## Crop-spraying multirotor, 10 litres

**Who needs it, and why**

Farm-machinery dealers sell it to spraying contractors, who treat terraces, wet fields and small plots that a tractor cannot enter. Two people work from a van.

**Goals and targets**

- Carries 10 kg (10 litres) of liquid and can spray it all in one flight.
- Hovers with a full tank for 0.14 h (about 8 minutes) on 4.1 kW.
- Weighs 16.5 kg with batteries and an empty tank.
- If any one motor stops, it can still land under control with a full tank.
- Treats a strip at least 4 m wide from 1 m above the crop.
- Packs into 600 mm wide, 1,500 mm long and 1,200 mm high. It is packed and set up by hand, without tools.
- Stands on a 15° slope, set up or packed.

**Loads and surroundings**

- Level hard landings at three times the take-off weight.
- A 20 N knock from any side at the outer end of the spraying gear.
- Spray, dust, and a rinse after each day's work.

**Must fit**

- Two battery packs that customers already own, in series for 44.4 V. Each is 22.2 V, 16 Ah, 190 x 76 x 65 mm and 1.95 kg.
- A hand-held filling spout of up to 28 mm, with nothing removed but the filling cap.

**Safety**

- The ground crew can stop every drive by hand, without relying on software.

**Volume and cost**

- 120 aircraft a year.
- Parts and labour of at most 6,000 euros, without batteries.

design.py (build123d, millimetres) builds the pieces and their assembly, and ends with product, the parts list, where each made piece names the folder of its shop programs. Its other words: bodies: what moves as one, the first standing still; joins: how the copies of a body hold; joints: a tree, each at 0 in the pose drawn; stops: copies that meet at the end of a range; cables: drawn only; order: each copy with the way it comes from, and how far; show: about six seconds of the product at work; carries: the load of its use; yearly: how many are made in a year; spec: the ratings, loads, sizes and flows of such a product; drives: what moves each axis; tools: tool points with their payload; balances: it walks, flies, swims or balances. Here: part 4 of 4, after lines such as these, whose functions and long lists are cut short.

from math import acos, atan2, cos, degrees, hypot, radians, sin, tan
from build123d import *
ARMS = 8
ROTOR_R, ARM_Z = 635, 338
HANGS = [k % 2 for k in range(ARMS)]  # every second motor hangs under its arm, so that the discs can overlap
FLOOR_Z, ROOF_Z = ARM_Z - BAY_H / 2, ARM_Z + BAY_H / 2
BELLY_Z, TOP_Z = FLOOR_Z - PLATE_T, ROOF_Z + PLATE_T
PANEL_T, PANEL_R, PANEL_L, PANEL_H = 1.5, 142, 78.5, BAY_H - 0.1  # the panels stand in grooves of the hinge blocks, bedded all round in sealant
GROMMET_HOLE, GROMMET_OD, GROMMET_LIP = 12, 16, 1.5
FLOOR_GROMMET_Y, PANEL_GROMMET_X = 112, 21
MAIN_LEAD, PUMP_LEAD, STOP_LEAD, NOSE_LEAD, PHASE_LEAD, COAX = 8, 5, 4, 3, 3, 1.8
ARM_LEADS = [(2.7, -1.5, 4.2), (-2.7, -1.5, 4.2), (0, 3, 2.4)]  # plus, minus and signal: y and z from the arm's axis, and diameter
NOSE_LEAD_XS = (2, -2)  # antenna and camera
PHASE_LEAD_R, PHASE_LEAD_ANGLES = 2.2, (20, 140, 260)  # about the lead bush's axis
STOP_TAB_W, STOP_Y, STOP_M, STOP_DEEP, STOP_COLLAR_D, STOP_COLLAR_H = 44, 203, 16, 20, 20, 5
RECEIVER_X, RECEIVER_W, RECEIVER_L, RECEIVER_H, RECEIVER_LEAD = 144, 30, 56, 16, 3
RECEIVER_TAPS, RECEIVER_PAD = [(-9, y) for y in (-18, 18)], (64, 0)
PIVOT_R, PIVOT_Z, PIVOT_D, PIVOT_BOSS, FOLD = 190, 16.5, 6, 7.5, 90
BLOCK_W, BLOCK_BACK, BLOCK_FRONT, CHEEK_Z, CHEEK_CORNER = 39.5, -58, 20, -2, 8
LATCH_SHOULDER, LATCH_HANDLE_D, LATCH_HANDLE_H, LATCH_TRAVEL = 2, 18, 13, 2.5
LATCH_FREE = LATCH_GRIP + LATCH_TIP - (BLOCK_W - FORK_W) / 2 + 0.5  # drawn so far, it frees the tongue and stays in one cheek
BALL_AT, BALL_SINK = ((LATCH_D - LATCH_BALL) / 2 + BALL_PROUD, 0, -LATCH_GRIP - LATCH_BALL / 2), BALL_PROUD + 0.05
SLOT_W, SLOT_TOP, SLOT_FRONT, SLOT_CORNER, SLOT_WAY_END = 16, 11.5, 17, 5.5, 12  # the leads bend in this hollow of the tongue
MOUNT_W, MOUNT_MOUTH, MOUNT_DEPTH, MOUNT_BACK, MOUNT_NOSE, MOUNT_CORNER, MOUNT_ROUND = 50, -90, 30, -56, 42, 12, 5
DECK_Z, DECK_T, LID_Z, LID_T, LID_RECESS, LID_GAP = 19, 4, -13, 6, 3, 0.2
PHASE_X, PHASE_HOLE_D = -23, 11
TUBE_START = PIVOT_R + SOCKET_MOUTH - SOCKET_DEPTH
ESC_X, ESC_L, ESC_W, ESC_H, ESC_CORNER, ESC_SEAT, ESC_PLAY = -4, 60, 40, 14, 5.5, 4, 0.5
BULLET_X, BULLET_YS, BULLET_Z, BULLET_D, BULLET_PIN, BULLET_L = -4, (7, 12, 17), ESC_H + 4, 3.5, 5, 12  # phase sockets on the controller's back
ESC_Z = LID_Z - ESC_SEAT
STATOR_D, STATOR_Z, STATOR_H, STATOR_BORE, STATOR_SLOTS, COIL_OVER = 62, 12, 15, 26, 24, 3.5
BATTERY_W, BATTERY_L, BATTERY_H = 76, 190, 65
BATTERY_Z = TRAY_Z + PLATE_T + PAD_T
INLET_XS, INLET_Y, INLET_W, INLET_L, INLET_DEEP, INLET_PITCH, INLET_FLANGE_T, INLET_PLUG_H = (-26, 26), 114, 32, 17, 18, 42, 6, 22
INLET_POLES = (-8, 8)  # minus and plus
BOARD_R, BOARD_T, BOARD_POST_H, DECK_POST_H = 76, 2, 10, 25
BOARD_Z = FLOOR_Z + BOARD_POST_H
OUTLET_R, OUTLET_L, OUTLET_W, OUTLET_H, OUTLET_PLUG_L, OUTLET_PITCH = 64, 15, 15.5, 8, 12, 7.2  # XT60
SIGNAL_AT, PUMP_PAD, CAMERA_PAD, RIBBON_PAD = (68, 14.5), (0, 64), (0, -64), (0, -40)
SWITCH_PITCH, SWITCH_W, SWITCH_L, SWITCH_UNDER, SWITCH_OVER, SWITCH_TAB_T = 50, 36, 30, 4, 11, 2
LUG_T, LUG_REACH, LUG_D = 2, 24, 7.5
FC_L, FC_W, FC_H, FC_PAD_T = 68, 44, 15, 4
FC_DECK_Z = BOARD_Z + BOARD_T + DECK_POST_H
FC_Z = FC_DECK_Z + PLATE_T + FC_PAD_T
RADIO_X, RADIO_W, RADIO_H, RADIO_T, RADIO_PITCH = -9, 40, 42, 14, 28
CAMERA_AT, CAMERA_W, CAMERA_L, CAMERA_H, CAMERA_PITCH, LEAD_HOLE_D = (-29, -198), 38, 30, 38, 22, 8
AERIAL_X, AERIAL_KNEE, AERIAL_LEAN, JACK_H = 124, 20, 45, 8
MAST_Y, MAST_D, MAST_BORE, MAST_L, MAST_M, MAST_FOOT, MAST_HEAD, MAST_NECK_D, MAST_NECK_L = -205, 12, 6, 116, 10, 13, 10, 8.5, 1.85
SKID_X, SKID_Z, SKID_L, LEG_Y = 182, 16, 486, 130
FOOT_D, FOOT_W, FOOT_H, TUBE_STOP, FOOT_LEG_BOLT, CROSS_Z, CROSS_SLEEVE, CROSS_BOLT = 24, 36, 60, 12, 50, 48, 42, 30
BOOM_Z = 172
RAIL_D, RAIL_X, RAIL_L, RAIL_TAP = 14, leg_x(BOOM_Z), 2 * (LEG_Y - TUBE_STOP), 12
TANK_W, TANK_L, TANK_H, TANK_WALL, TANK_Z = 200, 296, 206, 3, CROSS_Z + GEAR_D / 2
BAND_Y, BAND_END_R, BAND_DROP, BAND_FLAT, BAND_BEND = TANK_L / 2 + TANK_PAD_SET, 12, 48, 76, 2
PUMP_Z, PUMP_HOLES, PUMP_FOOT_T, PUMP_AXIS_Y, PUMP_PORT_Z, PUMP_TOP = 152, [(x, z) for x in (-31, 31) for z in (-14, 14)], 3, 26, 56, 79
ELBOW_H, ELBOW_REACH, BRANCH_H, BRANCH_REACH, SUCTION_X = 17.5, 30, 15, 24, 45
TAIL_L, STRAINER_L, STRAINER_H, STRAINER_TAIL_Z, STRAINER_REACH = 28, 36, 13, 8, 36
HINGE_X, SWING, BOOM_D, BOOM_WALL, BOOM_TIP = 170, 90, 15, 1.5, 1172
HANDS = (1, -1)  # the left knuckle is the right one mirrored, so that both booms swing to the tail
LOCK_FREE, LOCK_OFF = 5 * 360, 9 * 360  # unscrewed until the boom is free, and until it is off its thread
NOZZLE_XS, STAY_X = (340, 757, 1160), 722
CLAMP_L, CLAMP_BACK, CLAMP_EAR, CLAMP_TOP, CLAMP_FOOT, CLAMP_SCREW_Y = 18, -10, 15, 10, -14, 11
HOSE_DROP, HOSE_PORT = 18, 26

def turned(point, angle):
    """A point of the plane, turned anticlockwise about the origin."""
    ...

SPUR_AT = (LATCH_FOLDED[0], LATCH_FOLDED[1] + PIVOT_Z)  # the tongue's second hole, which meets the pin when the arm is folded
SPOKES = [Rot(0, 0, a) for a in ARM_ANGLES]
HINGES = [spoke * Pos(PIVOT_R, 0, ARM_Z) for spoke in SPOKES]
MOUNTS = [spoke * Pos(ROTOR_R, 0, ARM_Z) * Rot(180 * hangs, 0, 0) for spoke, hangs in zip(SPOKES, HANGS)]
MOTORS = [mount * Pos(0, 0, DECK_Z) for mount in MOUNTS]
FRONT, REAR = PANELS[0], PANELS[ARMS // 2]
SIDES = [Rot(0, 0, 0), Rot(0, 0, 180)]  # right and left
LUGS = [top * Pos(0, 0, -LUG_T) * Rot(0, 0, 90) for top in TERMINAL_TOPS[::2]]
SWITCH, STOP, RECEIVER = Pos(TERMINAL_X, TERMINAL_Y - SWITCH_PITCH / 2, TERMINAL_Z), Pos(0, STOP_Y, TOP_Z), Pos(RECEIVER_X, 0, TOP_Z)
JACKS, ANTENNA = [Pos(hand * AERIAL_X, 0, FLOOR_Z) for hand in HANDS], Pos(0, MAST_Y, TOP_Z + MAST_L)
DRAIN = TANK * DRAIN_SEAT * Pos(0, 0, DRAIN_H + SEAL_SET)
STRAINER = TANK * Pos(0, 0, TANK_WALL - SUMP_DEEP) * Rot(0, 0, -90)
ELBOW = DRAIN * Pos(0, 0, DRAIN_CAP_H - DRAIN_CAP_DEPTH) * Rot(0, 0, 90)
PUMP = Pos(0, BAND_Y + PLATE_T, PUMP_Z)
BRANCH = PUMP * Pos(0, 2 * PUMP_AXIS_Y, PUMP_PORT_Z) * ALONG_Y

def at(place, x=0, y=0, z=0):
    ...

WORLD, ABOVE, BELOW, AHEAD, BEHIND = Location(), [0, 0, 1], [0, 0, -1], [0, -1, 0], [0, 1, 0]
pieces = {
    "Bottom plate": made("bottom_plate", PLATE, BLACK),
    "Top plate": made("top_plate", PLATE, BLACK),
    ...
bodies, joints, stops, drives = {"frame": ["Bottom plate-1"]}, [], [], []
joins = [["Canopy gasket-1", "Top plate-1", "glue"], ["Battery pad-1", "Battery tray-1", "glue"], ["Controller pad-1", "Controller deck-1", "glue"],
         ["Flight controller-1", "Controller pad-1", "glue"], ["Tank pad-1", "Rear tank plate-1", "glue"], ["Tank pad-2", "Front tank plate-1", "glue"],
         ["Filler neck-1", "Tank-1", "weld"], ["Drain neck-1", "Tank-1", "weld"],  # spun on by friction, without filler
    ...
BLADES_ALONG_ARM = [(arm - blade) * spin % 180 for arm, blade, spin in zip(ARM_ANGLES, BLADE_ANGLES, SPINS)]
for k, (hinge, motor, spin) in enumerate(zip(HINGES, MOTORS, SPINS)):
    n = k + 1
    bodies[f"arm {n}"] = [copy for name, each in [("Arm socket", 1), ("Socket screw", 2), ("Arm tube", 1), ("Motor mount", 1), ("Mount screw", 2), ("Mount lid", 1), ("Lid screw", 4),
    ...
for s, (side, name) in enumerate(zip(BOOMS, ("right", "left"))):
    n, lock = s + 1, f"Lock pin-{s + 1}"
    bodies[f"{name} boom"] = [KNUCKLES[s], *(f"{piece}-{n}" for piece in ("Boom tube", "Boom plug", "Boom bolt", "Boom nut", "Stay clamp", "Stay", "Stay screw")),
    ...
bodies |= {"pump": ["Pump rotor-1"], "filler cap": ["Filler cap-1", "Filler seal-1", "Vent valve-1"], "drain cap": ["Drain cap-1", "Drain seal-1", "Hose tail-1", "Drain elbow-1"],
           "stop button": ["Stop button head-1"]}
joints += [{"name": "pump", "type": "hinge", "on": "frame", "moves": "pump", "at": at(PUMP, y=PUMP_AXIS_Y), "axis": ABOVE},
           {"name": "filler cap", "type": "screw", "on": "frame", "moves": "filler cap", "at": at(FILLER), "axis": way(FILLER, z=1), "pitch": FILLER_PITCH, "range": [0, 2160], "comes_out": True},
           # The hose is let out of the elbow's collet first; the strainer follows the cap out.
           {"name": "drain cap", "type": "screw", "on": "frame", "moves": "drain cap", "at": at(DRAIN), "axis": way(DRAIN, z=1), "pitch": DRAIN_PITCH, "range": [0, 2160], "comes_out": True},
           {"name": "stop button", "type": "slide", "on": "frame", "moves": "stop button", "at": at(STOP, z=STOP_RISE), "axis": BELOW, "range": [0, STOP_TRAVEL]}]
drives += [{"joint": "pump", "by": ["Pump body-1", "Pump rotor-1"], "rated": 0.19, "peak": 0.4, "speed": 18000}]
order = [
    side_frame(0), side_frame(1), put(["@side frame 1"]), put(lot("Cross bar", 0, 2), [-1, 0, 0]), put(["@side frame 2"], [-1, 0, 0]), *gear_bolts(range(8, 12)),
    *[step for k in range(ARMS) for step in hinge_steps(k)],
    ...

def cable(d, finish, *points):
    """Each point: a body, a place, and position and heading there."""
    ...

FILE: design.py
def arm_cables(k):
    spoke, hinge, mount, arm, flip, X = SPOKES[k], HINGES[k], MOUNTS[k], f"arm {k + 1}", 1 - 2 * HANGS[k], (1, 0, 0)
    plug_z, plug_end = BOARD_Z + BOARD_T + OUTLET_H / 2, OUTLET_R + OUTLET_L + OUTLET_PLUG_L
    starts = [("red rubber", (plug_end, OUTLET_PITCH / 2, plug_z)), ("black rubber", (plug_end, -OUTLET_PITCH / 2, plug_z)), ("white rubber", (*SIGNAL_AT, plug_z))]
    return [cable(d, finish, ("frame", spoke, start, X), ("frame", hinge, (BLOCK_BACK, y, z), X), ("frame", hinge, (SPUR_AT[0], y, z), X), (arm, hinge, (SLOT_FRONT, y, z), X),
                  *((arm, spoke, (TUBE_START + 40 * n, y, ARM_Z + z + 8 * (-1) ** n), X) for n in range(1, 9)),  # waves of slack, which the fold draws out
                  (arm, mount, (MOUNT_BACK, y * flip, z * flip - 3), (1, 0, -0.2)), (arm, mount, (ESC_X - ESC_L / 2, y * flip, z * flip - 7), X))
            for (finish, start), (y, z, d) in zip(starts, ARM_LEADS)]


def phase_cables(k):
    """From the stator down through the lead bush, and in a loop to their plugs: the lid can be lowered, and the plugs pulled, with the motor in place."""
    level, plug_end, leads = ESC_Z + BULLET_Z, ESC_X + BULLET_X + BULLET_L, []
    for angle, lane, y, finish in zip(PHASE_LEAD_ANGLES, (-11, -14.5, -18), BULLET_YS, ("blue rubber", "yellow rubber", "orange rubber")):
        u, v = turned((PHASE_LEAD_R, 0), angle)
        points = [((PHASE_X + u, v, DECK_Z + STATOR_Z - COIL_OVER), BELOW), ((PHASE_X + u, v, DECK_Z - DECK_T - GROMMET_LIP), BELOW), ((PHASE_X + u + 10, v - 7, level), (1, -0.7, 0)),
                  ((plug_end + 1, lane, level), (1, 0, 0)), ((plug_end + 1 + (y - lane) / 2, (y + lane) / 2, level), BEHIND), ((plug_end, y, level), (-1, 0, 0))]
        leads.append(cable(PHASE_LEAD, finish, *((f"arm {k + 1}", MOUNTS[k], point, heading) for point, heading in points)))
    return leads


def boom_hoses(s):
    side, boom, X, out = SIDES[s], ("right boom", "left boom")[s], (1, 0, 0), 1 - 2 * s
    z = BOOM_Z + CLAMP_FOOT - HOSE_DROP
    feed = cable(8, "white plastic", ("frame", BRANCH, (out * BRANCH_REACH, 0, BRANCH_H), (out, 0, 0)), ("frame", WORLD, (out * 124, 200, z + 18), (out * 0.15, -1, -1.1)),
                 ("frame", WORLD, (out * 118, LEG_Y, z - 10), AHEAD), ("frame", WORLD, (out * 110, 34, z - 10), AHEAD),
                 ("frame", side, (RAIL_X + 4, 0, z - 10), X),  # it crosses under the hinge, so that the swing only bends it
                 (boom, side, (NOZZLE_XS[0] - HOSE_PORT, 0, z), X))
    return [feed, *(cable(8, "white plastic", (boom, side, (a + HOSE_PORT, 0, z), X), (boom, side, ((a + b) / 2, 0, z - 18), X), (boom, side, (b - HOSE_PORT, 0, z), X))
                    for a, b in zip(NOZZLE_XS, NOZZLE_XS[1:]))]


def fixed(d, finish, *points):
    return cable(d, finish, *(("frame", WORLD, point, heading) for point, heading in points))


def nose_lead(x, start, *rest):
    """Out through the front panel's grommet."""
    return fixed(NOSE_LEAD, "black rubber", *start, (at(FRONT, PANEL_GROMMET_X + x), AHEAD), *rest)


def aerial_lead(jack, hand):
    """From the radio's back along the floor, under the arms' leads."""
    low, reach = FLOOR_Z + JACK_H - 3, AERIAL_X - 10
    return fixed(COAX, "black rubber", (at(FRONT, RADIO_X + 2 * hand, -1.5, PANEL_T), BEHIND), ((RADIO_X + 20 * hand, -reach, low + 4), (hand, 0.1, -0.4)),
                 (turned((hand * reach, 0), -45 * hand) + (low,), (hand, 1, 0)), (at(jack, 0, -3, JACK_H - 3), BEHIND))


# Supply rails
#   PACK, 44.4 V (50.4 charged): Battery-1 and -2 in series, through their anti-spark plugs and 16 mm2 silicone wire to J21 and J2 of the power board.
#   VBAT, behind the main switch (J21 to J1), feeds every drive: 93 A hovering full, 181 A at rated torque; the speed controllers' limits hold it to 320 A, and the flight controller to 200 A within 10 s.
#     The switch trips on overload. D1 clamps surges at 82 V, below the 100 V that controllers, switch, converters and capacitors bear.
#   5 V A and 5 V B, 1 A each: two LM5164 converters on PACK, each with its own fuse, by the ribbon to the flight controller's two supply inputs.
#     Either one carries controller, radio and antenna alone (0.8 A).
# Stop
#   The stop button's NC contact lies in the main switch's stop loop, by one two-core lead through the rear panel: pressed, it cuts all rotors and the pump without software.
#   The radio stop's relay has its NC contact in the same loop, in series, joined at the switch's plug; it opens only on the hand-held button's signal.
#     Its receiver is fed from outlet J23 on PACK, behind a 0.5 A fuse.
#   Released, it starts nothing: the switch closes only on the pilot's start signal, by a lead from the flight controller, and opens on the kill signal.
#   So batteries are changed, the canopy fitted and the tank filled with the drives dead.
# Loads
#   Rotor 1 to 8: speed controller in its mount, 50 A fuse F11 to F18, XT60 outlet J3 to J10, two 12 AWG wires (11.5 A hovering, at most 40 A), a PWM lead from J12 to J19,
#     three phase leads with plugs. A short in one arm opens only its fuse, and seven rotors fly on. No brake or encoder.
#   Pump: its own controller, outlet J11 behind a 3 A fuse, one three-core lead with the PWM signal.
#   Radio and antenna: one lead each from the flight controller, through the front panel; two coaxial leads from the radio to its aerials.
#   Camera: outlet J22 on PACK behind a 0.5 A fuse, one lead through the front panel.
BOARD_TOP, INLET_Z, FC_MID, PLUG_TOP = BOARD_Z + BOARD_T, ROOF_Z - 9, FC_Z + FC_H / 2, TOP_Z + INLET_FLANGE_T + INLET_PLUG_H

cables = [
    *[lead for k in range(ARMS) for lead in arm_cables(k) + phase_cables(k)],
    *[fixed(MAIN_LEAD, finish, ((x + dx, BATTERY_L / 2, BATTERY_Z + 56), BEHIND), ((x + dx, INLET_Y + 6, BATTERY_Z + 31), BELOW), ((x + dx, INLET_Y, PLUG_TOP), BELOW))
      for x in INLET_XS for dx, finish in zip(INLET_POLES, ("black rubber", "red rubber"))],
    *[fixed(MAIN_LEAD, finish, ((x + dx, INLET_Y - INLET_L / 2, INLET_Z), AHEAD), (at(lug, LUG_REACH, 0, LUG_D / 2), AHEAD))
      for x, dx, lug, finish in zip(INLET_XS, INLET_POLES, LUGS, ("black rubber", "red rubber"))],
    fixed(MAIN_LEAD, "blue rubber", ((INLET_XS[0] + INLET_W / 2, INLET_Y, INLET_Z), (1, 0, 0)), ((INLET_XS[1] - INLET_W / 2, INLET_Y, INLET_Z), (1, 0, 0))),
    fixed(STOP_LEAD, "black rubber", (at(STOP, z=-STOP_DEEP), BELOW), (at(STOP, 0, -15, -STOP_DEEP - 15), AHEAD), (at(REAR, z=PANEL_T), AHEAD), ((0, INLET_Y, ARM_Z + 2), AHEAD),
          (at(SWITCH, 4 - SWITCH_W / 2, SWITCH_L / 2, 5), AHEAD)),
    fixed(RECEIVER_LEAD, "black rubber", (at(RECEIVER, -RECEIVER_W / 2, 8, RECEIVER_H / 2), (-1, 0, 0)), ((RECEIVER_X - 38, 8, ROOF_Z - 6), (-1, 0, -1)),
          (at(SWITCH, SWITCH_W / 2, 7, 5), (-1, 0, 0))),
    fixed(RECEIVER_LEAD, "black rubber", ((*RECEIVER_PAD, BOARD_TOP + 6), ABOVE), ((RECEIVER_X - 38, -8, ROOF_Z - 6), (1, 0, 1)),
          (at(RECEIVER, -RECEIVER_W / 2, -8, RECEIVER_H / 2), (1, 0, 0))),
    fixed(2, "grey plastic", ((FC_L / 2, 0, FC_MID), (1, 0, 0)), ((FC_L / 2 + 17, 0, FC_DECK_Z + 1), BELOW), (at(SWITCH, SWITCH_W / 2, -3, 5), (-1, 0, 0))),
    fixed(2, "grey plastic", ((*RIBBON_PAD, BOARD_TOP), ABOVE), ((RIBBON_PAD[0], -FC_W / 2, FC_MID), BEHIND)),
    fixed(PUMP_LEAD, "black rubber", ((*PUMP_PAD, BOARD_TOP + 6), BEHIND), ((0, FLOOR_GROMMET_Y - 18, BOARD_TOP + 6), BEHIND), ((0, FLOOR_GROMMET_Y, FLOOR_Z), BELOW),
          ((0, FLOOR_GROMMET_Y, BELLY_Z - GROMMET_LIP), BELOW), ((0, BAND_Y, BELLY_Z - 42), (0, 1, -0.8)), (at(PUMP, 0, PUMP_AXIS_Y, PUMP_TOP), BELOW)),
    fixed(NOSE_LEAD, "black rubber", ((RADIO_X, -FC_W / 2, FC_MID), AHEAD), ((RADIO_X, -BOARD_R - 14, ARM_Z + 10), (0, -1, -0.3)), (at(FRONT, RADIO_X, 1.8, PANEL_T), AHEAD)),
    *[aerial_lead(jack, hand) for jack, hand in zip(JACKS, HANDS)],
    nose_lead(NOSE_LEAD_XS[0], [((PANEL_GROMMET_X, -FC_W / 2, FC_MID), AHEAD), ((PANEL_GROMMET_X + 2, -BOARD_R - 14, ARM_Z + 10), (0, -1, -0.3))],
              ((8, -185, ARM_Z), (-0.5, -1, 0)), ((0, MAST_Y, TOP_Z - MAST_FOOT), ABOVE), (at(ANTENNA, z=MAST_HEAD + 0.5), ABOVE)),
    nose_lead(NOSE_LEAD_XS[1], [((*CAMERA_PAD, BOARD_TOP + 6), ABOVE), ((4, CAMERA_PAD[1] - 14, ARM_Z + 6), (0.3, -1, 0))],
              ((-4, -174, ARM_Z + 6), (-1, -0.5, 0)), ((*CAMERA_AT, TOP_Z), ABOVE)),
    cable(12, "white plastic", ("frame", ELBOW, (ELBOW_REACH, 0, ELBOW_H), (1, 0, 0)), ("frame", WORLD, (124, LEG_Y, CROSS_Z + 32), (-0.35, 1, 0.3)),
          ("frame", PUMP, (SUCTION_X + 50, PUMP_AXIS_Y + 6, -6), (-0.2, 0, 1)), ("frame", PUMP, (SUCTION_X, PUMP_AXIS_Y, PUMP_PORT_Z), (-1, 0, 0))),
    fixed(12, "clear", (at(DRAIN, z=-TAIL_L), (-1, 0, 0)), (at(STRAINER, 0, STRAINER_REACH, STRAINER_TAIL_Z), (-1, 0, 0))),  # silicone pick-up hose, inside the tank
    *boom_hoses(0), *boom_hoses(1)]

ROTOR_NAMES, BOOM_NAMES = [f"rotor {k + 1}" for k in range(ARMS)], ("right boom", "left boom")


def locks(free):
    """All arm pins and boom pins drawn (1) or seated (0)."""
    return {**{f"arm lock {k + 1}": free * LATCH_FREE for k in range(ARMS)}, **{f"{name} lock": free * LOCK_FREE for name in BOOM_NAMES}}


def buttons(pressed):
    return {f"lock {part} {k + 1}": pressed * travel for k in range(ARMS) for part, travel in (("button", LATCH_TRAVEL), ("ball", BALL_SINK))}


def folds(folded):
    return {**{f"fold {k + 1}": folded * FOLD for k in range(ARMS)}, **{name: folded * SWING for name in BOOM_NAMES}}


product = {
    "name": "Spraying multirotor, eight overlapping rotors, 10 litres",
    "yearly": 120,
    "pieces": pieces, "bodies": bodies, "joins": joins, "joints": joints, "stops": stops, "drives": drives, "cables": cables, "order": order,
    "balances": True,
    "tools": [{"on": "Tank-1", "at": [0, 0, TANK_Z + TANK_H / 2], "payload_kg": 10}],
    "carries": [{"on": ["Tank-1"], "newtons": 100}],
    "spec": {"grams": 16500,
             "size": [2400, None, 540], "volts": 44.4, "watts": 4100, "run_hours": 0.14,  # hovering with a full tank
             "flows": [{"of": "water", "bar": 0.02, "in": [0, 0, TANK_Z + TANK_H / 2], "out": at(ELBOW, ELBOW_REACH - 2, 0, ELBOW_H), "bore": 6},
                       {"of": "water", "bar": 3.5, "in": at(PUMP, SUCTION_X - 2, PUMP_AXIS_Y, PUMP_PORT_Z), "out": at(BRANCH, BRANCH_REACH - 2, 0, BRANCH_H), "bore": 6}],
             "loads": [{"on": "Motor mount-1", "newtons": 80, "way": ABOVE, "at": at(MOTORS[0])}]},
    "show": [
        {"move": {**buttons(1), **dict(zip(ROTOR_NAMES, BLADES_ALONG_ARM))}, "seconds": 0.3},
        {"move": locks(1), "seconds": 0.3},
        {"move": folds(1), "seconds": 1.1},
        {"move": folds(0), "seconds": 1.1},
        {"move": locks(0), "seconds": 0.3},
        {"move": buttons(0), "seconds": 0.1},
        {"move": {name: 540 for name in ROTOR_NAMES}, "seconds": 1},
        {"move": {**{name: 2520 for name in ROTOR_NAMES}, "pump": 1440}, "seconds": 2.6, "steady": True}],
}
